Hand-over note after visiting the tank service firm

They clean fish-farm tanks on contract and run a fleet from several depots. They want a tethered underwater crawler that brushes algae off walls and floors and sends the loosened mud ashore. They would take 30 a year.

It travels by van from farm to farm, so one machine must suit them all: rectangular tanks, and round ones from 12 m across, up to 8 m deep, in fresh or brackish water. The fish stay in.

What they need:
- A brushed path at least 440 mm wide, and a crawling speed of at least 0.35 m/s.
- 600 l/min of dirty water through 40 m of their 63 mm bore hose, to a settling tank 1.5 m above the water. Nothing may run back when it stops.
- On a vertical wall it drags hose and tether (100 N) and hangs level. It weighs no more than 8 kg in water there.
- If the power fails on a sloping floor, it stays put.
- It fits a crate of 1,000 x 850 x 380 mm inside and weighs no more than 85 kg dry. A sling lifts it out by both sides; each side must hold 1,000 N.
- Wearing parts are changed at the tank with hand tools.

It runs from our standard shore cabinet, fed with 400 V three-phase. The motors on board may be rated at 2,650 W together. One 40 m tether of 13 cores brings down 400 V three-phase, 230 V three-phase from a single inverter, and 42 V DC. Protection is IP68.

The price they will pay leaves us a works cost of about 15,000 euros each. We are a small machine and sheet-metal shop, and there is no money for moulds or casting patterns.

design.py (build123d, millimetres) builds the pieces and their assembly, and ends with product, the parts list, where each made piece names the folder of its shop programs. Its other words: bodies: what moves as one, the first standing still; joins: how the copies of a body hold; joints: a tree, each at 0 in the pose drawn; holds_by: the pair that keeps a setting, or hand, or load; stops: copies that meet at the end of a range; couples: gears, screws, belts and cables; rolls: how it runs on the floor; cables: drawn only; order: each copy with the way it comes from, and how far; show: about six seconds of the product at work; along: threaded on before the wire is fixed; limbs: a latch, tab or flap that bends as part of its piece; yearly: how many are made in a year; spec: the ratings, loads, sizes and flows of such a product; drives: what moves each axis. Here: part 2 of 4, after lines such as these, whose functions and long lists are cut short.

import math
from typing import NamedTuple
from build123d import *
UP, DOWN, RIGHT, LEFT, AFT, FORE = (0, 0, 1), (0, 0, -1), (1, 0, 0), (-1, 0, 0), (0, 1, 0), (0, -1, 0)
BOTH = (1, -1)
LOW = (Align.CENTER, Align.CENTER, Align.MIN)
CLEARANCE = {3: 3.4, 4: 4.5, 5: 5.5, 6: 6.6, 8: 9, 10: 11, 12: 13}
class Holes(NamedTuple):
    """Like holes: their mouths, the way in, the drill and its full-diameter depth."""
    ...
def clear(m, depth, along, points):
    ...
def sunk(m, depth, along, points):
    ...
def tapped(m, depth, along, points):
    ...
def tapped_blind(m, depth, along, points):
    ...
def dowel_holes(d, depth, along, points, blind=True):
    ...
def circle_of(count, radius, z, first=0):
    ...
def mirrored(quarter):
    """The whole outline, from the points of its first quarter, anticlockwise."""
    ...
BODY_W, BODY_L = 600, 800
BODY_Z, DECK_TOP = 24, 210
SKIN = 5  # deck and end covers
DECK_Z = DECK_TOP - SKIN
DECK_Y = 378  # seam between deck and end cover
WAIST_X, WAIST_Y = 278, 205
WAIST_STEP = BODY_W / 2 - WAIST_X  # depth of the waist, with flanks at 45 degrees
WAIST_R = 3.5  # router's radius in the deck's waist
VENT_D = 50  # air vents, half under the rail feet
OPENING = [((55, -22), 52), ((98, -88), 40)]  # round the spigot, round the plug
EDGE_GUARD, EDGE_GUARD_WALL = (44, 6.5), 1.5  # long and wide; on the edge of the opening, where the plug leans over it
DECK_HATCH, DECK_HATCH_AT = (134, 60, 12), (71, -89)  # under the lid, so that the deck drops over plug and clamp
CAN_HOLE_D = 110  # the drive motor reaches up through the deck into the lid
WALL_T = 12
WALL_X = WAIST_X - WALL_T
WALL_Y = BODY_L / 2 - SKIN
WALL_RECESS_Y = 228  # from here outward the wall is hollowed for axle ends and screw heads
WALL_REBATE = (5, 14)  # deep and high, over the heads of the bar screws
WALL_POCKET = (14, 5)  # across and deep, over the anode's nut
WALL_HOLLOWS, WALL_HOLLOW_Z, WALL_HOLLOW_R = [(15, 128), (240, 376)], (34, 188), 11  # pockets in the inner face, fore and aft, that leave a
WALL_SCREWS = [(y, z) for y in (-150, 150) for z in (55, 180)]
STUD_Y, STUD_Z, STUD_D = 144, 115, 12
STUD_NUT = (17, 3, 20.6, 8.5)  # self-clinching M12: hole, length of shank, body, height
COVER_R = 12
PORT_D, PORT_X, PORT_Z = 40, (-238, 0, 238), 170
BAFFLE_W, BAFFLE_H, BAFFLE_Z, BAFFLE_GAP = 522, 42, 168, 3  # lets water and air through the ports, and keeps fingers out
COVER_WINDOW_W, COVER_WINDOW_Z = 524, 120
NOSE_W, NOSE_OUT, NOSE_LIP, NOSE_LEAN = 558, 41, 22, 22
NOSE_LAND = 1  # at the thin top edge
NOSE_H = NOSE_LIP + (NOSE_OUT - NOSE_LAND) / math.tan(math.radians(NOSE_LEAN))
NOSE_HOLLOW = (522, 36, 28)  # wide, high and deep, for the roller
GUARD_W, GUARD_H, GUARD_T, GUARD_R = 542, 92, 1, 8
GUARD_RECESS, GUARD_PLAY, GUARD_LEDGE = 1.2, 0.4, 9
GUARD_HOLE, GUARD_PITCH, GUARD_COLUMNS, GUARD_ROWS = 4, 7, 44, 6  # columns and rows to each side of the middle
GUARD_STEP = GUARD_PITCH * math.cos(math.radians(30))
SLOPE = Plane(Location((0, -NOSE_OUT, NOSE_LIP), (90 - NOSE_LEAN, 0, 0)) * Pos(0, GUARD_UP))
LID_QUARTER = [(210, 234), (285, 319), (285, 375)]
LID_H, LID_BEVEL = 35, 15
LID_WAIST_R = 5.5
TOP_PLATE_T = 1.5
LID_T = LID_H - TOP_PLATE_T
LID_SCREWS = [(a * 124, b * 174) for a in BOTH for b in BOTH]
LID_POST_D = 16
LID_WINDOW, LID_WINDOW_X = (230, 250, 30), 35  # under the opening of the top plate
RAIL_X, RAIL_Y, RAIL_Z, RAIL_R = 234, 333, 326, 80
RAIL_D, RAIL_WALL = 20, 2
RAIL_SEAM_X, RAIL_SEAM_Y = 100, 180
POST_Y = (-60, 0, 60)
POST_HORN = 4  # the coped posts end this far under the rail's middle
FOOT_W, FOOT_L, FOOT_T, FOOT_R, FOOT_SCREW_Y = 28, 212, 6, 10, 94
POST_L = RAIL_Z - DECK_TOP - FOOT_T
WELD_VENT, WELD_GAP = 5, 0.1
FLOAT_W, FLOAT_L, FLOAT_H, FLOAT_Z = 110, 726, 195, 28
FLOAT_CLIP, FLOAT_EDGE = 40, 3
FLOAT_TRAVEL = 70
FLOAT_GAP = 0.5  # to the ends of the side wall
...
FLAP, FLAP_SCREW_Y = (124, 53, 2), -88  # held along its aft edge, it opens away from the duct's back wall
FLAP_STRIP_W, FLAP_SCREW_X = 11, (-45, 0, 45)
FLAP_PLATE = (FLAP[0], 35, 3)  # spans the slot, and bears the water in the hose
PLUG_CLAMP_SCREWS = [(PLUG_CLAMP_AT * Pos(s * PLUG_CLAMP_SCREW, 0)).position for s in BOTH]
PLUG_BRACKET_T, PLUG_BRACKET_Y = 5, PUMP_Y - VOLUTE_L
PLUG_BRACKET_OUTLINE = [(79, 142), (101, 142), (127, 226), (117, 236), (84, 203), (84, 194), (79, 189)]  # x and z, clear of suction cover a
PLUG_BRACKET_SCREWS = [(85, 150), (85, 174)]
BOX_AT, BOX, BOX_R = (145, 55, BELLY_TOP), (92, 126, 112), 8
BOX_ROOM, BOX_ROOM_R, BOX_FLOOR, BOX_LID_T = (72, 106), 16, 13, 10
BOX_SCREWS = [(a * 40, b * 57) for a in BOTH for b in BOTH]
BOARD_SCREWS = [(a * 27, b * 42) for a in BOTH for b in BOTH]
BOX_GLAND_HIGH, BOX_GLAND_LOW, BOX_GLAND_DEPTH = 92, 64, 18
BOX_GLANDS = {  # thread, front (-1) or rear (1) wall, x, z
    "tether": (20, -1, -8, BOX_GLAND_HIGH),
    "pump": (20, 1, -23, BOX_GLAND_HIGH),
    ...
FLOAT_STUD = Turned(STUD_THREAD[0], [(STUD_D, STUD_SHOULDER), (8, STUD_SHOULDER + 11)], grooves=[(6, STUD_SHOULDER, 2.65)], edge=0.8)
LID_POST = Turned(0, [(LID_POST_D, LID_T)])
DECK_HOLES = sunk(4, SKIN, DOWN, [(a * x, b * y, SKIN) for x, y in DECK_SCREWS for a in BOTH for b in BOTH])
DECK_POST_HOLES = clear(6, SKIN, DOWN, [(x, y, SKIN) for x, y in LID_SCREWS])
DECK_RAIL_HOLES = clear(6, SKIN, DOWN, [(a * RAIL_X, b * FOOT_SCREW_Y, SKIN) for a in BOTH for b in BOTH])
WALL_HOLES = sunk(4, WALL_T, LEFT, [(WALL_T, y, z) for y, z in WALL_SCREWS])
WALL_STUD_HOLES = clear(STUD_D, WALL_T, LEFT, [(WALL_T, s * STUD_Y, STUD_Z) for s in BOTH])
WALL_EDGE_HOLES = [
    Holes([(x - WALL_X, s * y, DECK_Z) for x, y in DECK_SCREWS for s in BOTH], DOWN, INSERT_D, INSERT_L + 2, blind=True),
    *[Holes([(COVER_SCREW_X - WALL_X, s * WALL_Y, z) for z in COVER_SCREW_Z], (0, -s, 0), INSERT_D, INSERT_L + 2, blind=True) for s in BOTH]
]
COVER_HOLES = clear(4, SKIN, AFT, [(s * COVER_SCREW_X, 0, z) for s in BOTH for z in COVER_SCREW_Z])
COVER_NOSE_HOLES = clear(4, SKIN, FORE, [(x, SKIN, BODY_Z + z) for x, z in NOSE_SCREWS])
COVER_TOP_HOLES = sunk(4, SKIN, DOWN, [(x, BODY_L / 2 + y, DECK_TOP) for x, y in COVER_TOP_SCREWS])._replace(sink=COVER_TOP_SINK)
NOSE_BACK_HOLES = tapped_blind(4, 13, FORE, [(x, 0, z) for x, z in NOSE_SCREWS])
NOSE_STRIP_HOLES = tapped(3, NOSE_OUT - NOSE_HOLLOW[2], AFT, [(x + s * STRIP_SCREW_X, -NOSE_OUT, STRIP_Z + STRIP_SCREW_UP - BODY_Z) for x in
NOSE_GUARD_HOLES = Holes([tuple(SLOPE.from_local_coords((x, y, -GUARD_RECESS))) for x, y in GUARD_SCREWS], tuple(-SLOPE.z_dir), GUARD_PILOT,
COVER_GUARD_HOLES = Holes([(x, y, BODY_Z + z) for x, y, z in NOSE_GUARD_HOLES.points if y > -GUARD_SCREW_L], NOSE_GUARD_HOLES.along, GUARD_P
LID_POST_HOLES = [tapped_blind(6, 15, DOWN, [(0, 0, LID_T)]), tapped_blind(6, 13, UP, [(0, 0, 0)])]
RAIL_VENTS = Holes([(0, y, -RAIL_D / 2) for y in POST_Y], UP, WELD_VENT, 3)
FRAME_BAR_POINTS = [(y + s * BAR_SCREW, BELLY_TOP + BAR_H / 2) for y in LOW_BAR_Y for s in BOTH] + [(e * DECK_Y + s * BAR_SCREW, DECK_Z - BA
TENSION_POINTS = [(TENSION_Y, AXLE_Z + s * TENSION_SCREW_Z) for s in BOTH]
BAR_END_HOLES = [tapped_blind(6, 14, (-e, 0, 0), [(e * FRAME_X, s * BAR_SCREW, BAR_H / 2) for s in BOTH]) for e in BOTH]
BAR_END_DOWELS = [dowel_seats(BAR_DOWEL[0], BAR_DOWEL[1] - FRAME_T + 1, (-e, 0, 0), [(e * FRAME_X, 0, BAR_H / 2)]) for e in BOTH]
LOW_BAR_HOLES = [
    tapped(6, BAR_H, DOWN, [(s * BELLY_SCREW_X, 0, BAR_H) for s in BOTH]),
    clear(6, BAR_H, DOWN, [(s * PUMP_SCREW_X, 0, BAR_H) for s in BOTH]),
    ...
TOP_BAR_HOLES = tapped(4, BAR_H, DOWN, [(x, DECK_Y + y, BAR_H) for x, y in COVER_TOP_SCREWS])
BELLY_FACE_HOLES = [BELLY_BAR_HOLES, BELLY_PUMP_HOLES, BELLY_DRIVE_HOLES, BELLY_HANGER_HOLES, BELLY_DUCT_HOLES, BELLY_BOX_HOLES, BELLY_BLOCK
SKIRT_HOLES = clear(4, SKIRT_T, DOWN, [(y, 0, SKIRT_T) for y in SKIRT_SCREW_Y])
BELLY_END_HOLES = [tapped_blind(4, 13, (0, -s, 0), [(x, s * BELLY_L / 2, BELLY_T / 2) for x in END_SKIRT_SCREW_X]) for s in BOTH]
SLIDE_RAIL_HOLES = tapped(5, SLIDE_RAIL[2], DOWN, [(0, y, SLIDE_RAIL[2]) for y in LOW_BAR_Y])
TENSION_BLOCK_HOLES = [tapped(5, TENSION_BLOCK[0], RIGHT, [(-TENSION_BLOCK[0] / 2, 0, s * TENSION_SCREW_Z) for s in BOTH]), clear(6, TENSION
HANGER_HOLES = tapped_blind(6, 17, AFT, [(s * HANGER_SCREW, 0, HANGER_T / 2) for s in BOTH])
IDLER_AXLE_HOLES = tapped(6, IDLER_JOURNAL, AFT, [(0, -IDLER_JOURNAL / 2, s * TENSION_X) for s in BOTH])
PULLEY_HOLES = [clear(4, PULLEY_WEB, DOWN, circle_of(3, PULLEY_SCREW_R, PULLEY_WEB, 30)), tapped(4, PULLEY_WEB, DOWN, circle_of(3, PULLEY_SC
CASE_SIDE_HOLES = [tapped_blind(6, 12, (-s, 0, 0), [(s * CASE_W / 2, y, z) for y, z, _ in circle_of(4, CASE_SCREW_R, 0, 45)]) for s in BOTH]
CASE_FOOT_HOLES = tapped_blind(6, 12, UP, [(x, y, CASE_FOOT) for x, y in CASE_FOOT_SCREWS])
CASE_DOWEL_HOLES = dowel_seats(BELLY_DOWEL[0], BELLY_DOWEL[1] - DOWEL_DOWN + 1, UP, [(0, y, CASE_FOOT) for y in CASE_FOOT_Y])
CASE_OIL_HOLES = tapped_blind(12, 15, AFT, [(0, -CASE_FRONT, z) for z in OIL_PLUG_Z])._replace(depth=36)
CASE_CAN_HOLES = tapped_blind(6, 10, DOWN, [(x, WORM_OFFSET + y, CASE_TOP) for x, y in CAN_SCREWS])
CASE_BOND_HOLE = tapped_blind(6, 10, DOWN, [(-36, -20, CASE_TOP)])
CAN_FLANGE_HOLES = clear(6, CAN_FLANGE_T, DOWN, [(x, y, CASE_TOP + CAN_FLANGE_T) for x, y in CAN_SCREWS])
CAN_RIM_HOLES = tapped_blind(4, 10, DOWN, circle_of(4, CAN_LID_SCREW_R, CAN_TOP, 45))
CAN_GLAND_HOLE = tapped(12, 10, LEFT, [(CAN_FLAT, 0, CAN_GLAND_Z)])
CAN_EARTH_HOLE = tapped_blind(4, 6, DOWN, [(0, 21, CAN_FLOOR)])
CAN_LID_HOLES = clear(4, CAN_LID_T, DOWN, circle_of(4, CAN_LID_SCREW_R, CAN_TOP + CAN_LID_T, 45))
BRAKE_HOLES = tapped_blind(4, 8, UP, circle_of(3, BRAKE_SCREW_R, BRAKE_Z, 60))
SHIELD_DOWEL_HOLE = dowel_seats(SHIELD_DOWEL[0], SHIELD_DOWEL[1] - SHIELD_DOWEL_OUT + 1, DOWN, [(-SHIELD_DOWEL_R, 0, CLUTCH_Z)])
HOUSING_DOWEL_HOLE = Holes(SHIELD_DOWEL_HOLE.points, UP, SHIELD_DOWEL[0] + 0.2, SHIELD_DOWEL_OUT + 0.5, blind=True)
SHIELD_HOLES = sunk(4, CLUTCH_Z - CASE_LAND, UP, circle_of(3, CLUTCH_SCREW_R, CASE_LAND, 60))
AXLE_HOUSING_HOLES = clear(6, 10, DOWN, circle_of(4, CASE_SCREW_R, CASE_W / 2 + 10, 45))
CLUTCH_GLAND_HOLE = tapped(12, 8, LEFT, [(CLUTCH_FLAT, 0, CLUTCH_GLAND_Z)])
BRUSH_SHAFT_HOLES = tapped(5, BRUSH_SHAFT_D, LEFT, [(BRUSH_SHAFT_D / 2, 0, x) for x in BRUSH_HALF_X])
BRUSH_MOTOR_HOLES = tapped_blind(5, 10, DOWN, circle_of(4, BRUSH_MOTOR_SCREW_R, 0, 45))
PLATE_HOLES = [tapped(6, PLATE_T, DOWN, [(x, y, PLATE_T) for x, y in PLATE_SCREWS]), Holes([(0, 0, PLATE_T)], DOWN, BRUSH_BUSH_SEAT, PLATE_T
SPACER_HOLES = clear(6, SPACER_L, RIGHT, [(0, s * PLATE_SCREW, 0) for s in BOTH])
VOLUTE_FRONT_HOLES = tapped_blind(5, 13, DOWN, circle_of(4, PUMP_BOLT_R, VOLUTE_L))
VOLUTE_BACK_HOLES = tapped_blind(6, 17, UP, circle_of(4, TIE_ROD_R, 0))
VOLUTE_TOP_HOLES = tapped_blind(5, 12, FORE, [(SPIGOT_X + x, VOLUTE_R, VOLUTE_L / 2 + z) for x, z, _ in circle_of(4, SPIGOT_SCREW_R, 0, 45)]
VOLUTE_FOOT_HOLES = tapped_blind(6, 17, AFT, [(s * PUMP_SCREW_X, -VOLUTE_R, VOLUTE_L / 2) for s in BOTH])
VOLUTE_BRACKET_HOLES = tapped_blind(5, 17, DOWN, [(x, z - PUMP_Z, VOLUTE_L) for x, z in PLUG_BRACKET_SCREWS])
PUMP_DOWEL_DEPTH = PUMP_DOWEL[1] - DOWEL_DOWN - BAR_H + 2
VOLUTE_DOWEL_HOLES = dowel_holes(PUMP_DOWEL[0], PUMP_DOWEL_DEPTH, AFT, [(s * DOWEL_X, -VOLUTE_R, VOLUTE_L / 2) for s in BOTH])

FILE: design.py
PUMP_OIL_HOLE = tapped(12, PUMP_PLUG_FLAT - OIL_ROOM_D / 2 + 1, FORE, [(0, PUMP_PLUG_FLAT, sum(OIL_ROOM_Z) / 2)])
STRAP_HOLES = [tapped_blind(4, 7, LEFT, [(STRAP_FLAT, 0, z)]) for z in STRAP_Z]  # in seal housing, bearing housing and cap
TUBE_PIN_HOLES = Holes(circle_of(2, STATOR_PIN_R, TUBE_RIB_Z[1], 90), DOWN, STATOR_PIN[0], TUBE_RIB_Z[1] - STATOR_Z - STACK)
STATOR_PIN_HOLES = Holes(circle_of(2, STATOR_PIN_R, STACK, 90), DOWN, STATOR_PIN[0], STATOR_PIN[1] - TUBE_PIN_HOLES.depth + 2)
TUBE_EARTH_HOLES = tapped(4, TUBE_RIB_Z[1] - TUBE_RIB_Z[0], DOWN, [(s * TUBE_EARTH_R, 0, TUBE_RIB_Z[1]) for s in BOTH])
SUCTION_COVER_HOLES = sunk(5, SUCTION_COVER_T, DOWN, circle_of(4, PUMP_BOLT_R, SUCTION_COVER_T))
SPIGOT_HOLES = sunk(5, SPIGOT_FLANGE_T, DOWN, circle_of(4, SPIGOT_SCREW_R, SPIGOT_FLANGE_T, 45))
PUMP_CAP_HOLES = clear(6, PUMP_RIM, DOWN, circle_of(4, TIE_ROD_R, TUBE_END + PUMP_RIM, 135))
PUMP_GLAND_HOLE = tapped(20, PUMP_RIM, DOWN, circle_of(1, PUMP_GLAND_R, TUBE_END + PUMP_RIM, 45))
CAP_EARTH_HOLE = tapped_blind(4, 6, UP, [(0, -PUMP_GLAND_R, TUBE_END - PUMP_PILOT)])
CAP_BOND_HOLE = tapped(6, PUMP_RIM, DOWN, [(0, TIE_ROD_R, TUBE_END + PUMP_RIM)])
SADDLE_HOLES = tapped_blind(6, 17, AFT, [(s * PUMP_SCREW_X, 0, SADDLE_T / 2) for s in BOTH])
SADDLE_DOWEL_HOLES = dowel_holes(PUMP_DOWEL[0], PUMP_DOWEL_DEPTH, AFT, [(s * DOWEL_X, 0, SADDLE_T / 2) for s in BOTH])
DUCT_LID_POINTS = [(0, DUCT_AXIS + DUCT_R - DUCT_WALL / 2)] + [
    (s * (DUCT_W / 2 - run * math.cos(math.radians(DUCT_FLANK)) - DUCT_WALL / 2 * math.sin(math.radians(DUCT_FLANK))), DUCT_SIDE + run * math.sin(math.radians(DUCT_FLANK)) - DUCT_WALL / 2 * math.cos(math.radians(DUCT_FLANK)))
    for s in BOTH
    for run in (50, 110)
] + [(s * (DUCT_W - DUCT_WALL) / 2, DUCT_SIDE / 2) for s in BOTH]
DUCT_FACE_HOLES = tapped_blind(4, 13, DOWN, [(x, y, DUCT_DEPTH) for x, y in DUCT_LID_POINTS])
DUCT_FOOT_HOLES = tapped_blind(4, 12, AFT, [(x, 0, z) for x, z in DUCT_FOOT_SCREWS])
PLUG_CLAMP_HOLES = tapped(6, PLUG_BRACKET_T, DOWN, [(at.X, at.Z, PLUG_BRACKET_T) for at in PLUG_CLAMP_SCREWS])
PLUG_BRACKET_HOLES = clear(5, PLUG_BRACKET_T, DOWN, [(x, z, PLUG_BRACKET_T) for x, z in PLUG_BRACKET_SCREWS])
BOX_RIM_HOLES = tapped_blind(4, 12, DOWN, [(x, y, BOX[2]) for x, y in BOX_SCREWS])
BOX_FOOT_HOLES = tapped_blind(5, 12, UP, [(x, y, 0) for x, y in BOX_SCREWS])
BOX_BOARD_HOLES = tapped_blind(3, 7.5, DOWN, [(x, y, BOX_FLOOR) for x, y in BOARD_SCREWS])
BOX_LID_HOLES = clear(4, BOX_LID_T, DOWN, [(x, y, BOX_LID_T) for x, y in BOX_SCREWS])
BOX_GLAND_HOLES = {name: tapped(m, BOX_GLAND_DEPTH, (0, -wall, 0), [(x, wall * BOX[1] / 2, z)]) for name, (m, wall, x, z) in BOX_GLANDS.items()}


# Features that many pieces share


def seats(holes, lift=0):
    """A place at each hole's mouth, with z pointing out of it."""
    out = -Vector(holes.along)
    return [Location(Plane(origin=Vector(point) + out * lift, z_dir=out)) for point in holes.points]


def drill(*groups):
    for holes in groups:
        r, wide = holes.d / 2, max(holes.sink, holes.thread, holes.d) / 2
        wall = [(wide, 0), (r, r - wide)] if holes.sink else [(wide, 0)]
        if holes.blind:
            wall += [(wide, -holes.thread_depth), (r, -holes.thread_depth), (r, -holes.depth), (0, -holes.depth - 0.6 * r)]
        else:
            wall += [(wall[-1][0], -holes.depth), (0, -holes.depth)]
        cutter = Solid.revolve(Face(Wire.make_polygon([(x, 0, z) for x, z in dict.fromkeys([(0, 0), *wall])])), 360, Axis.Z)
        with Locations(*seats(holes)):
            add(cutter, mode=Mode.SUBTRACT)


def contour(shape, inner=False):
    """(radius, z) along the outside or the bore of a round piece, with a chamfer on each square edge."""
    points, z = [], shape.start
    for run in shape.inside if inner else shape.outside:
        points += [point for point in ((run[0] / 2, z), (run[-2] / 2, run[-1])) if point not in points[-1:]]
        z = run[-1]
    metal = 1 if inner else -1
    ends = [(points[0][0] + 9 * metal, points[0][1]), *points, (points[-1][0] + 9 * metal, z)]
    line = []
    for before, (r, z), after in zip(ends, points, ends[2:]):
        blind_end = inner and after is ends[-1] and z < shape.outside[-1][-1]
        if before[1] == z and after[0] == r and (before[0] - r) * metal > 0.2:
            c = min(shape.edge, abs(before[0] - r) / 2)
            line += [(r + c * metal, z), (r, z + c)]
        elif after[1] == z and before[0] == r and (after[0] - r) * metal > 0.2 and not blind_end:
            c = min(shape.edge, abs(after[0] - r) / 2)
            line += [(r, z - c), (r + c * metal, z)]
        else:
            line.append((r, z))
    return line


def half_section(shape):
    outside = contour(shape)
    bore = contour(shape, inner=True) if shape.inside else [(0, shape.start)]
    if bore[-1][1] < outside[-1][1]:
        bore += [point for point in ((0, bore[-1][1]), (0, outside[-1][1])) if point != bore[-1]]
    with BuildSketch(Plane.XZ) as section:
        Polygon(*outside, *bore[::-1], align=None)
        for grooves, side in ((shape.grooves, Align.MIN), (shape.inner_grooves, Align.MAX)):
            for d, z, width in grooves:
                with Locations((d / 2, z)):
                    Rectangle(3, width, align=(side, Align.MIN), mode=Mode.SUBTRACT)
    return section.sketch


def shaft_keyways(d, keys, width=KEY, depth=KEY_SHAFT):
    with BuildSketch(Plane.YZ.offset(d / 2 - depth)) as slots:
        for middle, length in keys:
            with Locations((0, middle)):
                SlotOverall(length, width, rotation=90)
    extrude(slots.sketch, amount=depth + 1, mode=Mode.SUBTRACT)


def hub_keyway(bore, width=KEY, depth=KEY_HUB):
    Box(bore / 2 + depth, width, 600, align=(Align.MIN, Align.CENTER, Align.CENTER), mode=Mode.SUBTRACT)


def flat(x, middle, length, turn=0):
    with Locations(Rot(0, 0, turn) * Pos(x, 0, middle)):
        Box(20, 100, length, align=(Align.MIN, Align.CENTER, Align.CENTER), mode=Mode.SUBTRACT)


def windows(spans, r):
    """Rounded openings from y to y and from z to z, and their mirror images in front."""
    with BuildSketch() as sketch:
        for (near, far), (bottom, top) in spans:
            with Locations(*[(s * (near + far) / 2, (bottom + top) / 2) for s in BOTH]):
                RectangleRounded(far - near, top - bottom, r)
    return sketch.sketch


def corners_at(sketch, points):
    return [v for v in sketch.vertices() if any(math.dist((v.X, v.Y), point) < 0.01 for point in points)]


def angle_section(leg_x, leg_y, t, r):
    """Sheet bent square: the outer corner at the origin, the legs along +x and +y."""
    with BuildSketch() as section:
        Polygon((0, 0), (leg_x, 0), (leg_x, t), (t, t), (t, leg_y), (0, leg_y), align=None)
        fillet(corners_at(section, [(t, t)]), r)
        fillet(corners_at(section, [(0, 0)]), r + t)
    return section.sketch


# Body, lid, rail and float


def opening_sketch():
    (a, ra), (b, rb) = OPENING
    way = math.atan2(b[1] - a[1], b[0] - a[0])
    spread = math.acos((ra - rb) / math.dist(a, b))
    on = lambda centre, r, angle: (centre[0] + r * math.cos(angle), centre[1] + r * math.sin(angle))
    with BuildSketch() as sketch:
        with BuildLine():
            large = ThreePointArc(on(a, ra, way + spread), on(a, ra, way + math.pi), on(a, ra, way - spread))
            small = ThreePointArc(on(b, rb, way - spread), on(b, rb, way), on(b, rb, way + spread))
            Line(large @ 1, small @ 0)
            Line(small @ 1, large @ 0)
        make_face()
    return sketch.sketch


def make_edge_guard():
    length, width = EDGE_GUARD
    with BuildPart() as guard:
        with BuildSketch(Plane.YZ):
            with Locations((-EDGE_GUARD_WALL, 0)):
                RectangleRounded(width, TOP_PLATE_T + 2 * EDGE_GUARD_WALL, EDGE_GUARD_WALL - 0.2, align=(Align.MIN, Align.CENTER))
            Rectangle(width, TOP_PLATE_T, align=(Align.MIN, Align.CENTER), mode=Mode.SUBTRACT)
        extrude(amount=length, dir=RIGHT)
    return guard.part


def deck_sketch():
    with BuildSketch() as sketch:
        Polygon(*mirrored([(WAIST_X, WAIST_Y), (BODY_W / 2, WAIST_Y + WAIST_STEP), (BODY_W / 2, DECK_Y)]), align=None)
        fillet(corners_at(sketch, mirrored([(WAIST_X, WAIST_Y)])), WAIST_R)
        add(opening_sketch(), mode=Mode.SUBTRACT)
        with Locations((RAIL_X, 0), (-RAIL_X, 0)):
            Circle(VENT_D / 2, mode=Mode.SUBTRACT)
        with Locations(DECK_HATCH_AT):
            RectangleRounded(*DECK_HATCH, mode=Mode.SUBTRACT)
        with Locations((0, DRIVE_Y - WORM_OFFSET)):
            Circle(CAN_HOLE_D / 2, mode=Mode.SUBTRACT)
    return sketch.sketch


def make_deck():
    with BuildPart() as deck:
        extrude(deck_sketch(), amount=SKIN)
        drill(DECK_HOLES, DECK_POST_HOLES, DECK_RAIL_HOLES)
    return deck.part


def wall_hollows():
    """The floor and the outlines of the pockets in the waist, and of those in the ends."""
    return [(face - SKIN, windows([(span, WALL_HOLLOW_Z)], WALL_HOLLOW_R)) for face, span in zip((WALL_T, WALL_T + WAIST_STEP), WALL_HOLLOWS)]


def make_side_wall():
    thick, flank = WALL_T + WAIST_STEP, WAIST_Y + WAIST_STEP
    half = [(WALL_T, WAIST_Y), (thick, flank), (thick, WALL_Y), (WAIST_STEP, WALL_Y), (WAIST_STEP, WALL_RECESS_Y), (0, WALL_RECESS_Y)]
    with BuildPart() as wall:
        with BuildSketch(Plane.XY.offset(BODY_Z)):
            Polygon(*half, *[(x, -y) for x, y in half[::-1]], align=None)
        extrude(amount=DECK_Z - BODY_Z)
        fillet([e for e in wall.edges().filter_by(Axis.X).group_by(Axis.Z)[-1] if abs(e.center().Y) > WALL_RECESS_Y + 1], COVER_R - SKIN)
        with Locations((0, 0, BODY_Z)):
            Box(WALL_REBATE[0], BODY_L, WALL_REBATE[1], align=(Align.MIN, Align.CENTER, Align.MIN), mode=Mode.SUBTRACT)
        with Locations(Plane(origin=(0, 0, ANODE_Z), z_dir=RIGHT)):
            Cylinder(WALL_POCKET[0] / 2, WALL_POCKET[1], align=LOW, mode=Mode.SUBTRACT)
        for floor, outlines in wall_hollows():
            extrude(Plane.YZ.offset(floor) * outlines, amount=WALL_T, dir=LEFT, mode=Mode.SUBTRACT)
        drill(WALL_HOLES, WALL_STUD_HOLES, *WALL_EDGE_HOLES)
    return wall.part


def cover_cutouts():
    with BuildSketch() as sketch:
        RectangleRounded(COVER_WINDOW_W, 2 * COVER_WINDOW_Z, 6)
        with Locations(*[(x, PORT_Z) for x in PORT_X]):
            Circle(PORT_D / 2)
    return sketch.sketch


def make_end_cover():
    with BuildPart() as cover:
        top_edge = Plane(origin=(0, 0, DECK_TOP), x_dir=AFT, z_dir=LEFT)
        extrude(top_edge * angle_section(BODY_L / 2 - DECK_Y, DECK_TOP - BODY_Z, SKIN, COVER_R - SKIN), amount=BODY_W / 2, both=True)
        extrude(Plane.XZ * cover_cutouts(), amount=SKIN, both=True, mode=Mode.SUBTRACT)
        drill(COVER_HOLES, COVER_NOSE_HOLES, COVER_TOP_HOLES, COVER_GUARD_HOLES)
    return cover.part


def baffle_sketch():
    with BuildSketch() as sketch:
        Rectangle(BAFFLE_W, BAFFLE_H)
    return sketch.sketch


def baffle_channels():
    with BuildSketch() as sketch:
        with Locations(*[(x, 0) for x in PORT_X]):
            RectangleRounded(PORT_D, BAFFLE_H + 14, 6)
    return sketch.sketch


def make_port_baffle():
    with BuildPart() as baffle:
        extrude(baffle_sketch(), amount=SKIN, dir=DOWN)
        extrude(baffle_channels(), amount=BAFFLE_GAP, dir=DOWN, mode=Mode.SUBTRACT)
    return baffle.part


def guard_sketch(grow=0):
    with BuildSketch() as sketch:
        RectangleRounded(GUARD_W + 2 * grow, GUARD_H + 2 * grow, GUARD_R + max(grow, 0))
    return sketch.sketch


def nose_hollow_sketch():
    with BuildSketch() as sketch:
        RectangleRounded(NOSE_HOLLOW[0], 2 * NOSE_HOLLOW[1], GUARD_R)
    return sketch.sketch


def make_nose():
    with BuildPart() as nose:
        with BuildSketch(Plane.YZ):
            Polygon((0, 0), (0, NOSE_H), (-NOSE_LAND, NOSE_H), (-NOSE_OUT, NOSE_LIP), (-NOSE_OUT, 0), align=None)
        extrude(amount=NOSE_W / 2, both=True)
        extrude(Plane.XZ * nose_hollow_sketch(), amount=NOSE_HOLLOW[2], dir=FORE, mode=Mode.SUBTRACT)
        extrude(SLOPE * guard_sketch(GUARD_PLAY), amount=GUARD_RECESS, dir=-SLOPE.z_dir, mode=Mode.SUBTRACT)
        extrude(SLOPE * guard_sketch(-GUARD_LEDGE), amount=NOSE_OUT, dir=-SLOPE.z_dir, mode=Mode.SUBTRACT)
        drill(NOSE_BACK_HOLES, NOSE_STRIP_HOLES, NOSE_GUARD_HOLES)
    return nose.part


def make_guard():
    rows = lambda column: [k + 0.5 for k in range(-GUARD_ROWS, GUARD_ROWS)] if column % 2 else [k for k in range(-GUARD_ROWS, GUARD_ROWS + 1) if abs(column) < GUARD_COLUMNS or abs(k) < GUARD_ROWS]
    holes = [Wire.make_circle(GUARD_HOLE / 2, Plane((column * GUARD_STEP, row * GUARD_PITCH, 0))) for column in range(-GUARD_COLUMNS, GUARD_COLUMNS + 1) for row in rows(column)]
    with BuildPart() as guard:
        extrude(Face(guard_sketch().face().outer_wire(), holes), amount=GUARD_T, dir=UP, clean=False)
    return guard.part


def lid_sketch(inset=0):
    with BuildSketch() as sketch:
        Polygon(*mirrored(LID_QUARTER), align=None)
        if inset:
            offset(amount=-inset, kind=Kind.INTERSECTION)
        fillet([v for v in sketch.vertices() if abs(v.X) < LID_QUARTER[0][0] + 1], LID_WAIST_R + inset)
    return sketch.sketch


def lid_cutouts():
    with BuildSketch() as sketch:
        with Locations((LID_WINDOW_X, 0)):
            RectangleRounded(*LID_WINDOW)
        with Locations(*LID_SCREWS):
            Circle(LID_POST_D / 2 + 0.25)
        with Locations((0, DRIVE_Y - WORM_OFFSET)):
            Circle(CAN_HOLE_D / 2)
    return sketch.sketch


def make_lid():
    with BuildPart() as lid:
        extrude(lid_sketch(), amount=LID_T - LID_BEVEL)
        loft([Pos(0, 0, LID_T - LID_BEVEL) * lid_sketch(), Pos(0, 0, LID_T) * lid_sketch(LID_BEVEL)], ruled=True)
        extrude(lid_cutouts(), amount=LID_T, mode=Mode.SUBTRACT)
    return lid.part


def make_top_plate():
    with BuildPart() as plate:
        with BuildSketch():
            add(lid_sketch(LID_BEVEL))
            add(opening_sketch(), mode=Mode.SUBTRACT)
            with Locations(*LID_SCREWS):
                Circle(CLEARANCE[6] / 2, mode=Mode.SUBTRACT)
        extrude(amount=TOP_PLATE_T)
    return plate.part


def make_lid_post():
    with BuildPart() as post:
        revolve(half_section(LID_POST), Axis.Z)
        drill(*LID_POST_HOLES)
    return post.part


def rail_section():
    with BuildSketch() as section:
        Circle(RAIL_D / 2)
        Circle(RAIL_D / 2 - RAIL_WALL, mode=Mode.SUBTRACT)
    return section.sketch


def make_rail_corner():
    start = (0, RAIL_SEAM_Y - RAIL_Y)
    with BuildPart() as corner:
        with BuildLine() as path:
            FilletPolyline(start, (0, 0), (RAIL_SEAM_X - RAIL_X, 0), radius=RAIL_R)
        sweep(Plane(origin=start, z_dir=AFT) * rail_section(), path=path.line)
    return corner.part


def make_rail_side():
    with BuildPart() as tube:
        extrude(Plane.XZ * rail_section(), amount=RAIL_SEAM_Y, both=True)
        drill(RAIL_VENTS)
    return tube.part


def make_rail_end():
    with BuildPart() as tube:
        extrude(Plane.YZ * rail_section(), amount=RAIL_SEAM_X, both=True)
    return tube.part


def make_post():
    with BuildPart() as post:
        extrude(rail_section(), amount=POST_L - POST_HORN)
        with Locations((0, 0, POST_L)):
            Cylinder(RAIL_D / 2 + WELD_GAP, 2 * RAIL_D, rotation=(90, 0, 0), mode=Mode.SUBTRACT)
    return post.part


def make_rail_foot():
    with BuildPart() as foot:
        with BuildSketch():
            RectangleRounded(FOOT_W, FOOT_L, FOOT_R)
            with Locations((0, FOOT_SCREW_Y), (0, -FOOT_SCREW_Y)):
                Circle(CLEARANCE[6] / 2, mode=Mode.SUBTRACT)
            with Locations(*[(0, y) for y in POST_Y]):
                Circle(WELD_VENT, mode=Mode.SUBTRACT)
        extrude(amount=FOOT_T)
    return foot.part


def float_sketch():
    root = TONGUE_Y + WAIST_STEP + FLOAT_GAP
    half = [(FLOAT_W, FLOAT_L / 2 - FLOAT_CLIP), (FLOAT_W - FLOAT_CLIP, FLOAT_L / 2), (FLOAT_GAP, FLOAT_L / 2), (FLOAT_GAP, root), (-WAIST_STEP, TONGUE_Y)]
    with BuildSketch() as sketch:
        Polygon(*half, *[(x, -y) for x, y in half[::-1]], align=None)
        fillet(corners_at(sketch, [(FLOAT_GAP, root), (FLOAT_GAP, -root)]), 11)
        fillet(corners_at(sketch, [(x, s * y) for x, y in (*half[:3], half[4]) for s in BOTH]), FLOAT_EDGE + 1)
    return sketch.sketch


def float_slot(grow=0):
    with BuildSketch() as sketch:
        SlotOverall(FLOAT_TRAVEL + STUD_D + 0.2 + 2 * grow, FLOAT_SLOT + 2 * grow)
    return sketch.sketch

def float_pockets():
    with BuildSketch() as sketch:
        with Locations(*FLOAT_SLOTS):
            add(float_slot(FLOAT_LINER_T + FLOAT_LINER_PLAY))
    return sketch.sketch


def float_openings():
    """The two stud slots, and the window with its gate, seen from the side."""
    with BuildSketch() as sketch:
        with Locations((0, FLOAT_WINDOW_Z)):
            SlotCenterToCenter(FLOAT_TRAVEL, FLOAT_WINDOW)
            Rectangle(FLOAT_GATE, FLOAT_H, align=(Align.CENTER, Align.MAX))
        with Locations(*FLOAT_SLOTS):
            add(float_slot())
    return sketch.sketch


def make_float():
    with BuildPart() as block:
        extrude(float_sketch(), amount=FLOAT_H)
        fillet([edge for face in block.faces().filter_by(Axis.Z) for edge in face.edges()], FLOAT_EDGE)
        extrude(Plane.YZ * float_openings(), amount=FLOAT_W + 1, both=True, mode=Mode.SUBTRACT)
        extrude(Plane.YZ.offset(FLOAT_W) * float_pockets(), amount=FLOAT_LINER_L, dir=LEFT, mode=Mode.SUBTRACT)
    return block.part


def make_float_liner():
    with BuildPart() as liner:
        extrude(float_slot(FLOAT_LINER_T), amount=FLOAT_LINER_L)
        extrude(float_slot(), amount=FLOAT_LINER_L, mode=Mode.SUBTRACT)
    return liner.part


def make_float_stud():
    with BuildPart() as stud:
        revolve(half_section(FLOAT_STUD), Axis.Z)
    return stud.part


def make_spigot():
    with BuildPart() as spigot:
        revolve(half_section(SPIGOT), Axis.Z)
        drill(SPIGOT_HOLES)
    return spigot.part


# Chassis


def frame_holes(side):
    """The drilled holes of the right (1) or left (-1) frame."""
    at = lambda points: [(0, y, z) for y, z in points]
    out = (side, 0, 0)
    return [
        tapped(4, FRAME_T, out, at(WALL_SCREWS)),
        sunk(5, FRAME_T, out, at(TENSION_POINTS)),
        Holes(at([(DRIVE_Y, AXLE_Z)]), out, 23, FRAME_T, reamed=True),
        Holes(at([(s * STUD_Y, STUD_Z) for s in BOTH]), out, STUD_NUT[0], FRAME_T, reamed=True),
        dowel_holes(BAR_DOWEL[0], FRAME_T, out, at([(LOW_BAR_Y[0], BELLY_TOP + BAR_H / 2)]), blind=False),
    ]


def frame_web():
    with BuildSketch() as web:
        with Locations((0, (FRAME_Z + DECK_Z) / 2)):
            RectangleRounded(2 * FRAME_Y, DECK_Z - FRAME_Z, FRAME_R)
        with Locations(*[(s * BODY_L / 2, 0) for s in BOTH]):
            RectangleRounded(BODY_L - 2 * FRAME_NOTCH[0], 2 * FRAME_NOTCH[1], FRAME_R, mode=Mode.SUBTRACT)
        Polygon((-KEEL_Y, KEEL_Z), (KEEL_Y, KEEL_Z), (KEEL_Y + KEEL_RAMP, FRAME_Z), (-KEEL_Y - KEEL_RAMP, FRAME_Z), align=None)
        with Locations((0, DECK_Z - FRAME_T - FRAME_BEND)):
            Rectangle(2 * FRAME_FLANGE_Y, 20, align=(Align.CENTER, Align.MIN), mode=Mode.SUBTRACT)
        with Locations(*[(s * (FRAME_FLANGE_Y + FRAME_RELIEF / 2), DECK_Z) for s in BOTH]):
            SlotOverall(2 * (DECK_Z - FRAME_RELIEF_Z), FRAME_RELIEF, rotation=90, mode=Mode.SUBTRACT)
        with Locations((IDLER_SLOT_Y, AXLE_Z)):
            SlotCenterToCenter(sum(TENSION_TRAVEL), IDLER_JOURNAL + 0.1, mode=Mode.SUBTRACT)
        with Locations(*[(e * PLATE_SCREW_Y + s * PLATE_SCREW, PLATE_SCREW_Z + (BRUSH_RISE - BRUSH_WEAR) / 2) for e in BOTH for s in BOTH]):
            SlotCenterToCenter(BRUSH_RISE + BRUSH_WEAR, CLEARANCE[6], rotation=90, mode=Mode.SUBTRACT)
        add(windows(FRAME_WINDOWS, FRAME_R), mode=Mode.SUBTRACT)
        with Locations((LOW_BAR_Y[2], BELLY_TOP + BAR_H / 2), *[(e * DECK_Y, DECK_Z - BAR_H / 2) for e in BOTH]):
            Circle(BAR_DOWEL[0] / 2 + 0.1, mode=Mode.SUBTRACT)
        for d, points in ((CLEARANCE[6], FRAME_BAR_POINTS), (CLINCH_NUT[0], [(0, ANODE_Z)])):
            with Locations(*points):
                Circle(d / 2, mode=Mode.SUBTRACT)
    return web.sketch


def frame_flange_holes():
    """Seen from above: y along the frame, then the distance from its outer face."""
    with BuildSketch() as holes:
        with Locations(*[(s * FOOT_SCREW_Y, WALL_X - RAIL_X) for s in BOTH]):
            Circle(CLINCH_NUT[0] / 2)
        with Locations((0, WALL_X - RAIL_X)):
            Circle(FRAME_VENT / 2)
    return holes.sketch


def make_side_frame(side):
    with BuildPart() as frame:
        extrude(Plane.YZ * frame_web(), amount=FRAME_T, dir=RIGHT)
        top_edge = Plane(origin=(FRAME_T, 0, DECK_Z), x_dir=LEFT, z_dir=FORE)
        extrude(top_edge * angle_section(WALL_X - FRAME_FLANGE_X, FRAME_T + FRAME_BEND + 1, FRAME_T, FRAME_BEND), amount=FRAME_FLANGE_Y, both=True)
        extrude(Plane(origin=top_edge.origin, x_dir=AFT, z_dir=UP) * frame_flange_holes(), amount=FRAME_T, dir=DOWN, mode=Mode.SUBTRACT)
        drill(*frame_holes(1))
        if side < 0:
            mirror(about=Plane.YZ, mode=Mode.REPLACE)
    return frame.part


def make_right_frame():
    return make_side_frame(1)


def make_left_frame():
    return make_side_frame(-1)


def make_bar(holes):
    with BuildPart() as bar:
        with BuildSketch(Plane.YZ):
            RectangleRounded(BAR_W, BAR_H, BAR_R, align=(Align.CENTER, Align.MIN))
        extrude(amount=FRAME_X, both=True)
        drill(*BAR_END_HOLES, *BAR_END_DOWELS, *holes)
    return bar.part


def make_low_bar():
    return make_bar(LOW_BAR_HOLES)


def make_top_bar():
    return make_bar([TOP_BAR_HOLES])


def belly_sketch():
    with BuildSketch() as sketch:
        RectangleRounded(BELLY_W, BELLY_L, 8)
        with Locations(*[(s * BELLY_SLOT_X, BELLY_SLOT_Y) for s in BOTH]):
            RectangleRounded(*BELLY_SLOT, 8, mode=Mode.SUBTRACT)
    return sketch.sketch


def make_belly():
    with BuildPart() as belly:
        extrude(belly_sketch(), amount=BELLY_T)
        with BuildSketch(Plane.XY.offset(BELLY_T)):
            with Locations((0, DUCT_LID_Y)):
                SlotOverall(*DUCT_GROOVE[:2])
        extrude(amount=-DUCT_GROOVE[2], mode=Mode.SUBTRACT)
        drill(*BELLY_FACE_HOLES, *BELLY_END_HOLES)
    return belly.part


def make_strip(length, width, t, holes, middle=0):
    """A flat strip along x, with M4 clearance holes on y = 0."""
    with BuildPart() as strip:
        with BuildSketch():
            with Locations((0, middle)):
                RectangleRounded(length, width, 2)
            with Locations(*[(x, 0) for x in holes]):
                Circle(CLEARANCE[4] / 2, mode=Mode.SUBTRACT)
        extrude(amount=t)
    return strip.part


def make_skirt():
    with BuildPart() as skirt:
        with BuildSketch(Plane.YZ):
            Polygon(*SKIRT_SECTION, align=None)
        extrude(amount=BELLY_L / 2, both=True)
        drill(SKIRT_HOLES)
    return skirt.part


def make_skirt_strip():
    return make_strip(BELLY_L, SKIRT_STRIP_W, CLAMP_T, SKIRT_SCREW_Y)


def make_end_skirt():
    with BuildPart() as skirt:
        with BuildSketch():
            with Locations((0, END_SKIRT_GAP - END_SKIRT_SCREW_Z)):
                RectangleRounded(BELLY_W, END_SKIRT_H, 2, align=(Align.CENTER, Align.MIN))
            with Locations(*[(x, 0) for x in END_SKIRT_SCREW_X]):
                SlotCenterToCenter(END_SKIRT_TRAVEL, CLEARANCE[4], rotation=90, mode=Mode.SUBTRACT)
        extrude(amount=END_SKIRT_T)
    return skirt.part


def make_end_strip():
    return make_strip(BELLY_W, BELLY_T, CLAMP_T, END_SKIRT_SCREW_X)


def make_flap():
    return make_strip(*FLAP, FLAP_SCREW_X, (FLAP[1] - FLAP_STRIP_W) / 2)


def make_flap_plate():
    with BuildPart() as plate:
        with BuildSketch():
            RectangleRounded(*FLAP_PLATE[:2], 2)
        extrude(amount=FLAP_PLATE[2])
    return plate.part


def make_flap_strip():
    return make_strip(FLAP[0], FLAP_STRIP_W, CLAMP_T, FLAP_SCREW_X)


# Buoyancy


def core_sketch():
    """From the anode's axis: x up, y along the track."""
    with BuildSketch() as sketch:
        with Locations((sum(CORE_Z) / 2 - ANODE_Z, 0)):
            RectangleRounded(CORE_Z[1] - CORE_Z[0], CORE_L, BLOCK_R)
        Circle(CORE_HOLE / 2, mode=Mode.SUBTRACT)
    return sketch.sketch


def make_track_core():
    with BuildPart() as core:
        extrude(core_sketch(), amount=CORE_T)
    return core.part


def wall_core_sketch():
    """From the drive axle: x aft, y up."""
    (front, back), (bottom, top) = WALL_CORE_Y, WALL_CORE_Z
    with BuildSketch() as sketch:
        with Locations((front - DRIVE_Y, bottom - AXLE_Z)):
            RectangleRounded(back - front, top - bottom, BLOCK_R, align=Align.MIN)
        Circle(WALL_CORE_HOLE / 2, mode=Mode.SUBTRACT)
    return sketch.sketch


def make_wall_core():
    with BuildPart() as core:
        extrude(wall_core_sketch(), amount=WALL_CORE_T)
    return core.part


def block_sketch(block):
    front, back = block.ends
    with BuildSketch() as sketch:
        with Locations((front, block.bottom)):
            Rectangle(back - front, BLOCK_TOP - block.bottom, align=Align.MIN)
        for start, end, top in block.notches:
            with Locations((start, 0)):
                Rectangle(end - start, top, align=Align.MIN, mode=Mode.SUBTRACT)
        fillet(sketch.vertices(), BLOCK_R)
    return sketch.sketch


def block_holes(block):
    """For the sleeves, and the wells above them."""
    sleeves = Holes([(x - block.x, y, z) for x, y, z in block.seats], UP, BLOCK_SLEEVE[0] + 0.5, BLOCK_SLEEVE[2])
    return sleeves, Holes([(x, y, BLOCK_TOP) for x, y, _ in sleeves.points], DOWN, BLOCK_WELL, BLOCK_TOP - block.bottom - BLOCK_SLEEVE[2])


def make_block(block):
    with BuildPart() as foam:
        extrude(Plane.YZ * block_sketch(block), amount=block.t, dir=RIGHT)
        drill(*block_holes(block))
    return foam.part


def make_buoyancy_block():
    return make_block(BUOYANCY_BLOCK)


def make_front_block():
    return make_block(FRONT_BLOCK)


# Tracks


def make_slide_rail():
    with BuildPart() as rail:
        Box(*SLIDE_RAIL, align=LOW)
        chamfer(rail.edges().filter_by(Axis.X).group_by(Axis.Z)[0], SLIDE_RAIL_BEVEL)
        drill(SLIDE_RAIL_HOLES)
    return rail.part


def pulley_pockets():
    with BuildSketch() as pockets:
        Circle(PULLEY_RIM_R)
        Circle(PULLEY_HUB_R, mode=Mode.SUBTRACT)
        with PolarLocations(0, 3, angular_range=180):
            Rectangle(PULLEY_D, PULLEY_SPOKE, mode=Mode.SUBTRACT)
        fillet(pockets.vertices(), PULLEY_POCKET_R)
    return pockets.sketch


def pulley_teeth():
    """The toothed rim, seen along the axle."""
    flank, rim = math.radians(PULLEY_FLANK), PULLEY_D / 2
    root, mouth = (PULLEY_ROOT_AT - PULLEY_ROOT_R * math.sin(flank), PULLEY_ROOT_R * math.cos(flank)), (rim, PULLEY_GAP / 2)
    with BuildSketch() as gap:
        with BuildLine():
            Polyline(root, mouth, (rim + 1, 0), (mouth[0], -mouth[1]), (root[0], -root[1]))
            ThreePointArc((root[0], -root[1]), (PULLEY_ROOT_AT - PULLEY_ROOT_R, 0), root)
        make_face()
    with BuildSketch() as teeth:
        Circle(rim)
        with PolarLocations(0, TRACK.pulley_teeth):
            add(gap.sketch, mode=Mode.SUBTRACT)
        fillet([v for v in teeth.vertices() if math.hypot(v.X, v.Y) > rim - 0.01], PULLEY_TIP_R)
    return teeth.sketch


def make_pulley_half():
    """Two of these, back to back, are a drive pulley or an idler."""
    with BuildPart() as half:
        revolve(half_section(PULLEY), Axis.Z)
        with BuildSketch():
            Circle(PULLEY_FLANGE_D / 2 + 1)
            add(pulley_teeth(), mode=Mode.SUBTRACT)
        extrude(amount=PULLEY_HALF - PULLEY_FLANGE_T, mode=Mode.SUBTRACT)
        extrude(Pos(0, 0, PULLEY_WEB) * pulley_pockets(), amount=PULLEY_HALF, dir=UP, mode=Mode.SUBTRACT)
        hub_keyway(PULLEY_BORE)
        drill(*PULLEY_HOLES)
    return half.part


def make_idler_axle():
    with BuildPart() as axle:
        revolve(half_section(IDLER_AXLE), Axis.Z)
        drill(IDLER_AXLE_HOLES)
    return axle.part


def hanger_sketch():
    with BuildSketch() as sketch:
        RectangleRounded(HANGER_W, HANGER_H, HANGER_R, align=(Align.CENTER, Align.MIN))
    return sketch.sketch


def hanger_slot(grow=0):
    with BuildSketch() as sketch:
        with Locations((0, AXLE_Z - BELLY_TOP)):
            SlotCenterToCenter(sum(TENSION_TRAVEL), IDLER_D + HANGER_PLAY + 2 * grow)
    return sketch.sketch


def make_belly_hanger():
    with BuildPart() as hanger:
        extrude(hanger_sketch(), amount=HANGER_T)
        extrude(hanger_slot(), amount=HANGER_T, mode=Mode.SUBTRACT)
        chamfer(hanger.faces().sort_by(Axis.Z)[-1].inner_wires()[0].edges(), HANGER_LEAD_IN)
        drill(HANGER_HOLES)
    return hanger.part


def make_tension_block():
    with BuildPart() as block:
        Box(*TENSION_BLOCK)
        drill(*TENSION_BLOCK_HOLES)
    return block.part


# Worm drive


def case_sketch():
    ledge_y, ledge_z = CASE_LEDGE
    with BuildSketch() as sketch:
        Polygon((-CASE_FRONT, CASE_FOOT), (CASE_BACK, CASE_FOOT), (CASE_BACK, ledge_z - (ledge_y - CASE_BACK)), (ledge_y, ledge_z), (ledge_y, CASE_TOP), (-CASE_FRONT, CASE_TOP), align=None)
        fillet(corners_at(sketch, [(-CASE_FRONT, CASE_TOP)]), CASE_R)
        fillet(corners_at(sketch, [(CASE_BACK, ledge_z - (ledge_y - CASE_BACK)), (ledge_y, ledge_z)]), 12)
        fillet(corners_at(sketch, [(-CASE_FRONT, CASE_FOOT), (CASE_BACK, CASE_FOOT), (ledge_y, CASE_TOP)]), 4)
    return sketch.sketch


def make_gear_case():
    half_bore = [(CASE_LAND_D / 2, CASE_LAND), (CASE_BORE / 2, CASE_LAND), (CASE_BORE / 2, CASE_W / 2 - 1), (CASE_BORE / 2 + 1, CASE_W / 2), (0, CASE_W / 2)]
    with BuildPart() as case:
        extrude(Plane.YZ * case_sketch(), amount=CASE_W / 2, both=True)
        with BuildSketch():
            Polygon(*[(x, r) for r, x in half_bore], *[(-x, r) for r, x in half_bore[::-1]], align=None)
        revolve(axis=Axis.X, mode=Mode.SUBTRACT)
        for d, floor in CASE_WORM_BORES:
            with Locations((0, WORM_OFFSET, floor)):
                Cylinder(d / 2, CASE_TOP - floor, align=LOW, mode=Mode.SUBTRACT)
        for (d, _), mouth in zip(CASE_WORM_BORES[:4], (CASE_TOP, CAN_Z, None, CASE_WORM_BORES[2][1])):
            if mouth:
                with Locations((0, WORM_OFFSET, mouth - CASE_LEAD_IN)):
                    Cone(d / 2, d / 2 + CASE_LEAD_IN, CASE_LEAD_IN, align=LOW, mode=Mode.SUBTRACT)
        drill(*CASE_SIDE_HOLES, CASE_FOOT_HOLES, CASE_DOWEL_HOLES, CASE_CAN_HOLES, CASE_BOND_HOLE, CASE_OIL_HOLES)
    return case.part


def make_worm():
    root, top = WORM_ROOT_D / 2, WORM_D / 2 + 0.3
    mouth = WORM_ROOT_W / 2 + (top - root) * FLANK
    with BuildPart() as groove:
        with BuildSketch(Plane.XZ):
            Polygon((root, -WORM_ROOT_W / 2), (top, -mouth), (top, mouth), (root, WORM_ROOT_W / 2), align=None)
        sweep(path=Edge.make_helix(WORM_LEAD, WORM_LEAD, WORM_PITCH_D / 2), is_frenet=True)
    with BuildPart() as worm:
        revolve(half_section(WORM), Axis.Z)
        for turn in range(-4, 4):
            add(groove.part.moved(Pos(0, 0, turn * WORM_LEAD)), mode=Mode.SUBTRACT)
        shaft_keyways(DRIVE_ROTOR_BORE, [(DRIVE_STATOR_Z + DRIVE_STACK / 2, DRIVE_ROTOR_KEY[3])], *DRIVE_ROTOR_KEY[:2])
    return worm.part


def make_cross_shaft():
    with BuildPart() as shaft:
        revolve(half_section(CROSS_SHAFT), Axis.Z)
        shaft_keyways(CLUTCH_BORE, CLUTCH_KEYS)
        shaft_keyways(WHEEL_BORE, WHEEL_KEYS)
    return shaft.part


def make_clutch_shield():
    with BuildPart() as shield:
        revolve(half_section(SHIELD), Axis.Z)
        drill(SHIELD_HOLES, SHIELD_DOWEL_HOLE)
    return shield.part


def make_axle_housing():
    with BuildPart() as housing:
        revolve(half_section(AXLE_HOUSING), Axis.Z)
        flat(CLUTCH_FLAT, CLUTCH_GLAND_Z, CLUTCH_FLAT_W)
        drill(AXLE_HOUSING_HOLES, CLUTCH_GLAND_HOLE, BRAKE_HOLES, HOUSING_DOWEL_HOLE)
    return housing.part


def make_output_shaft():
    with BuildPart() as shaft:
        revolve(half_section(OUTPUT_SHAFT), Axis.Z)
        shaft_keyways(20, OUTPUT_KEYS)
    return shaft.part


def make_motor_can():
    with BuildPart() as can:
        revolve(half_section(CAN), Axis.Z)
        flat(CAN_FLAT, CAN_GLAND_Z, CAN_FLAT_W)
        drill(CAN_FLANGE_HOLES, CAN_RIM_HOLES, CAN_GLAND_HOLE, CAN_EARTH_HOLE)
    return can.part


def make_can_lid():
    with BuildPart() as lid:
        revolve(half_section(CAN_LID), Axis.Z)
        drill(CAN_LID_HOLES)
    return lid.part


# Roller brushes


def make_brush_shaft():
    with BuildPart() as shaft:
        revolve(half_section(BRUSH_SHAFT), Axis.Z)
        shaft_keyways(BRUSH_JOURNAL, [(BRUSH_PULLEY_X + BRUSH_PULLEY_L / 2, BRUSH_KEY[3])], *BRUSH_KEY[:2])
        drill(BRUSH_SHAFT_HOLES)
    return shaft.part


def plate_sketch():
    (aft, top), (fore, _) = PLATE_SCREWS
    edge = PLATE_SCREW
    with BuildSketch() as sketch:
        Polygon((-PLATE_R, -PLATE_R), (PLATE_R, -PLATE_R), (aft + edge, top - edge), (aft + edge, top + edge), (fore - edge, top + edge), (-PLATE_R, PLATE_R), align=None)
        fillet(sketch.vertices(), edge - 1)
    return sketch.sketch


def make_bearing_plate():
    with BuildPart() as plate:
        extrude(plate_sketch(), amount=PLATE_T)
        drill(*PLATE_HOLES)
    return plate.part


def make_motor_spacer():
    with BuildPart() as spacer:
        with BuildSketch(Plane.YZ):
            RectangleRounded(BAR_W, BAR_H, BAR_R)
        extrude(amount=SPACER_L)
        drill(SPACER_HOLES)
    return spacer.part


def make_motor_bracket():
    (aft, level), (fore, _) = BRACKET_SCREWS
    down, up = BELT_TRAVEL
    with BuildPart() as bracket:
        with BuildSketch():
            Circle(BRUSH_MOTOR_D / 2)
            with Locations(((aft + fore) / 2, 0)):
                RectangleRounded(BAR_W, BRACKET_FOOT - level, BAR_R, align=(Align.CENTER, Align.MAX))
            Circle(BRUSH_MOTOR_PILOT / 2 + 0.2, mode=Mode.SUBTRACT)
            with Locations(*BRUSH_MOTOR_HOLES.points):
                Circle(CLEARANCE[5] / 2, mode=Mode.SUBTRACT)
            with Locations(*[(x, y + (down - up) / 2) for x, y in BRACKET_SCREWS]):
                SlotCenterToCenter(down + up, CLEARANCE[6], rotation=90, mode=Mode.SUBTRACT)
        extrude(amount=BRACKET_T)
    return bracket.part


# Pump and suction


def volute_sketch():
    right = [(VOLUTE_FOOT_X, -VOLUTE_R), (VOLUTE_FOOT_X, -VOLUTE_FOOT_X), (VOLUTE_NECK_X, -5), (VOLUTE_NECK_X, VOLUTE_R)]
    instep = (-VOLUTE_FOOT_X, -math.sqrt(VOLUTE_R**2 - VOLUTE_FOOT_X**2))
    with BuildSketch() as sketch:
        Circle(VOLUTE_R)
        Polygon(*right, (0, VOLUTE_R), (-VOLUTE_FOOT_X, 0), (-VOLUTE_FOOT_X, -VOLUTE_R), align=None)
        fillet(corners_at(sketch, [*right[1:3], instep]), VOLUTE_CORNER)
        fillet(corners_at(sketch, [right[0], right[3], (-VOLUTE_FOOT_X, -VOLUTE_R)]), 4)
    return sketch.sketch


def make_volute():
    with BuildPart() as volute:
        extrude(volute_sketch(), amount=VOLUTE_L)
        with Locations((CHAMBER_X, 0, VOLUTE_BACK)):
            Cylinder(CHAMBER_R, VOLUTE_L, align=LOW, mode=Mode.SUBTRACT)
        Cylinder(SEAL_NOSE / 2, VOLUTE_L, align=LOW, mode=Mode.SUBTRACT)
        Cone(SEAL_NOSE / 2 + 0.5, SEAL_NOSE / 2, 0.5, align=LOW, mode=Mode.SUBTRACT)
        with Locations(Plane(origin=(SPIGOT_X, VOLUTE_R, VOLUTE_L / 2), z_dir=FORE)):
            Cylinder(SPIGOT_BORE / 2, VOLUTE_R - OUTLET_FLOOR, align=LOW, mode=Mode.SUBTRACT)
            Cylinder(SPIGOT_PILOT / 2, SPIGOT_PILOT_L + 0.5, align=LOW, mode=Mode.SUBTRACT)
            Cone(SPIGOT_PILOT / 2 + 1, SPIGOT_PILOT / 2, 1, align=LOW, mode=Mode.SUBTRACT)
        drill(VOLUTE_FRONT_HOLES, VOLUTE_BACK_HOLES, VOLUTE_TOP_HOLES, VOLUTE_FOOT_HOLES, VOLUTE_DOWEL_HOLES, VOLUTE_BRACKET_HOLES)
    return volute.part


def ring_sketch(outer, inner):
    with BuildSketch() as sketch:
        Circle(outer / 2)
        Circle(inner / 2, mode=Mode.SUBTRACT)
    return sketch.sketch


def make_suction_cover():
    with BuildPart() as cover:
        extrude(ring_sketch(2 * VOLUTE_R, EYE_D), amount=SUCTION_COVER_T)
        drill(SUCTION_COVER_HOLES)
    return cover.part

def vane_sketch():
    """Each vane is one arc from its nose to the rim, and trails behind the impeller's turning."""
    nose, rim = VANE_NOSE_R, IMPELLER_D / 2
    inlet, outlet = map(math.radians, VANE_ANGLES)
    bend = (rim**2 - nose**2) / (2 * (rim * math.cos(outlet) - nose * math.cos(inlet)))
    seen = lambda r, angle: math.degrees(math.atan2(r * math.sin(angle), bend - r * math.cos(angle)))
    with BuildLine() as camber:
        JernArc((nose, 0), (math.sin(inlet), -math.cos(inlet)), bend, seen(nose, inlet) - seen(rim, outlet))
    with BuildSketch() as vanes:
        with PolarLocations(0, VANES):
            SlotArc(camber.edge(), VANE_T)
    return vanes.sketch


def make_impeller():
    with BuildPart() as impeller:
        revolve(half_section(IMPELLER_BLANK), Axis.Z)
        with BuildSketch(Plane.XY.offset(IMPELLER_H)):
            Circle(IMPELLER_D / 2 + VANE_T)
            add(vane_sketch(), mode=Mode.SUBTRACT)
        extrude(amount=VANE_TOP - IMPELLER_H, mode=Mode.SUBTRACT)
        hub_keyway(IMPELLER_BORE, IMPELLER_KEY[0], IMPELLER_KEY[2])
    return impeller.part


def make_seal_housing():
    with BuildPart() as housing:
        revolve(half_section(SEAL_HOUSING), Axis.Z)
        flat(PUMP_PLUG_FLAT, sum(OIL_ROOM_Z) / 2, OIL_FLAT_W, turn=90)
        flat(STRAP_FLAT, STRAP_Z[0], STRAP_FLAT_W)
        drill(PUMP_OIL_HOLE, STRAP_HOLES[0])
    return housing.part


def make_bearing_housing():
    with BuildPart() as housing:
        revolve(half_section(BEARING_HOUSING), Axis.Z)
        extrude(Pos(0, 0, TUBE_START) * ring_sketch(PUMP_RECESS_D, PUMP_BOSS_D), amount=PUMP_PILOT, dir=UP, mode=Mode.SUBTRACT)
        extrude(Pos(0, 0, TUBE_START - PUMP_RIM) * ring_sketch(OIL_ROOM_D, PUMP_BOSS_D), amount=TUBE_START, dir=DOWN, mode=Mode.SUBTRACT)
        flat(STRAP_FLAT, STRAP_Z[1], STRAP_FLAT_W)
        drill(STRAP_HOLES[1])
    return housing.part


def make_motor_tube():
    with BuildPart() as tube:
        revolve(half_section(MOTOR_TUBE), Axis.Z)
        drill(TUBE_EARTH_HOLES, TUBE_PIN_HOLES)
    return tube.part


def cap_recess():
    with BuildSketch() as sketch:
        add(ring_sketch(PUMP_RECESS_D, PUMP_BOSS_D))
        Rectangle(CAP_RIB, PUMP_RECESS_D, align=(Align.CENTER, Align.MAX), mode=Mode.SUBTRACT)
        fillet([v for v in sketch.vertices() if v.Y < -1], CAP_RECESS_R)
    return sketch.sketch


def make_pump_cap():
    with BuildPart() as cap:
        revolve(half_section(PUMP_CAP), Axis.Z)
        extrude(Pos(0, 0, TUBE_END) * cap_recess(), amount=PUMP_PILOT, dir=DOWN, mode=Mode.SUBTRACT)
        flat(STRAP_FLAT, STRAP_Z[2], STRAP_FLAT_W)
        drill(PUMP_CAP_HOLES, PUMP_GLAND_HOLE, CAP_EARTH_HOLE, CAP_BOND_HOLE, STRAP_HOLES[2])
    return cap.part


def make_bond_strap():
    middle = (STRAP_Z[0] + STRAP_Z[-1]) / 2
    return make_strip(STRAP_Z[-1] - STRAP_Z[0] + STRAP_W, STRAP_W, CLAMP_T, [z - middle for z in STRAP_Z])


def make_pump_shaft():
    with BuildPart() as shaft:
        revolve(half_section(PUMP_SHAFT), Axis.Z)
        shaft_keyways(IMPELLER_BORE, [(IMPELLER_Z - IMPELLER_H / 2, IMPELLER_KEY[3])], *IMPELLER_KEY[:2])
    return shaft.part


def saddle_sketch():
    with BuildSketch() as sketch:
        RectangleRounded(SADDLE_W, SADDLE_H, 2, align=(Align.CENTER, Align.MIN))
        with Locations((0, VOLUTE_R)):
            Circle(TUBE_D / 2, mode=Mode.SUBTRACT)
        with Locations((0, VOLUTE_R - TIE_ROD_R - 3.5)):
            SlotOverall(30, SADDLE_NOTCH, rotation=90, align=(Align.MIN, Align.CENTER), mode=Mode.SUBTRACT)  # for the lowest tie rod
    return sketch.sketch


def make_saddle():
    with BuildPart() as saddle:
        extrude(saddle_sketch(), amount=SADDLE_T)
        drill(SADDLE_HOLES, SADDLE_DOWEL_HOLES)
    return saddle.part


def duct_sketch(inset=0, bottom=0):
    flank, r, x = math.radians(DUCT_FLANK), DUCT_R - inset, DUCT_W / 2 - inset
    knee = DUCT_SIDE - inset * math.tan((math.pi / 2 - flank) / 2)
    crown = (r * math.sin(flank), DUCT_AXIS + r * math.cos(flank))
    with BuildSketch() as sketch:
        with BuildLine():
            Polyline((-crown[0], crown[1]), (-x, knee), (-x, bottom), (x, bottom), (x, knee), crown)
            ThreePointArc(crown, (0, DUCT_AXIS + r), (-crown[0], crown[1]))
        make_face()
        fillet(corners_at(sketch, [(x, knee), (-x, knee)]), 22 - inset)
    return sketch.sketch


def make_duct():
    with BuildPart() as duct:
        extrude(duct_sketch(), amount=DUCT_DEPTH, dir=UP)
        extrude(Pos(0, 0, DUCT_BACK) * duct_sketch(DUCT_WALL, -1), amount=DUCT_DEPTH, dir=UP, mode=Mode.SUBTRACT)
        with Locations((0, DUCT_AXIS)):
            Hole(EYE_D / 2, DUCT_DEPTH)
        drill(DUCT_FACE_HOLES, DUCT_FOOT_HOLES)
    return duct.part


def make_duct_lid():
    with BuildPart() as lid:
        with BuildSketch():
            add(duct_sketch(bottom=-DUCT_TONGUE))
            with Locations(*DUCT_LID_POINTS):
                Circle(CLEARANCE[4] / 2, mode=Mode.SUBTRACT)
        extrude(amount=SKIN, dir=UP)
    return lid.part


def make_duct_seal():
    with BuildPart() as seal:
        with BuildSketch():
            SlotOverall(DUCT_W + SKIN, SKIN)
        extrude(amount=GASKET_T)
    return seal.part


def make_duct_gasket():
    with BuildPart() as gasket:
        extrude(ring_sketch(GASKET_D, EYE_D), amount=GASKET_T)
    return gasket.part


# Electrics


def plug_bracket_sketch():
    with BuildSketch() as sketch:
        Polygon(*PLUG_BRACKET_OUTLINE, align=None)
        fillet(sketch.vertices(), 4)
        with Locations(*PLUG_BRACKET_SCREWS):
            Circle(PLUG_BRACKET_HOLES.d / 2, mode=Mode.SUBTRACT)
    return sketch.sketch


def make_plug_bracket():
    with BuildPart() as bracket:
        extrude(plug_bracket_sketch(), amount=PLUG_BRACKET_T)
        drill(PLUG_CLAMP_HOLES)
    return bracket.part
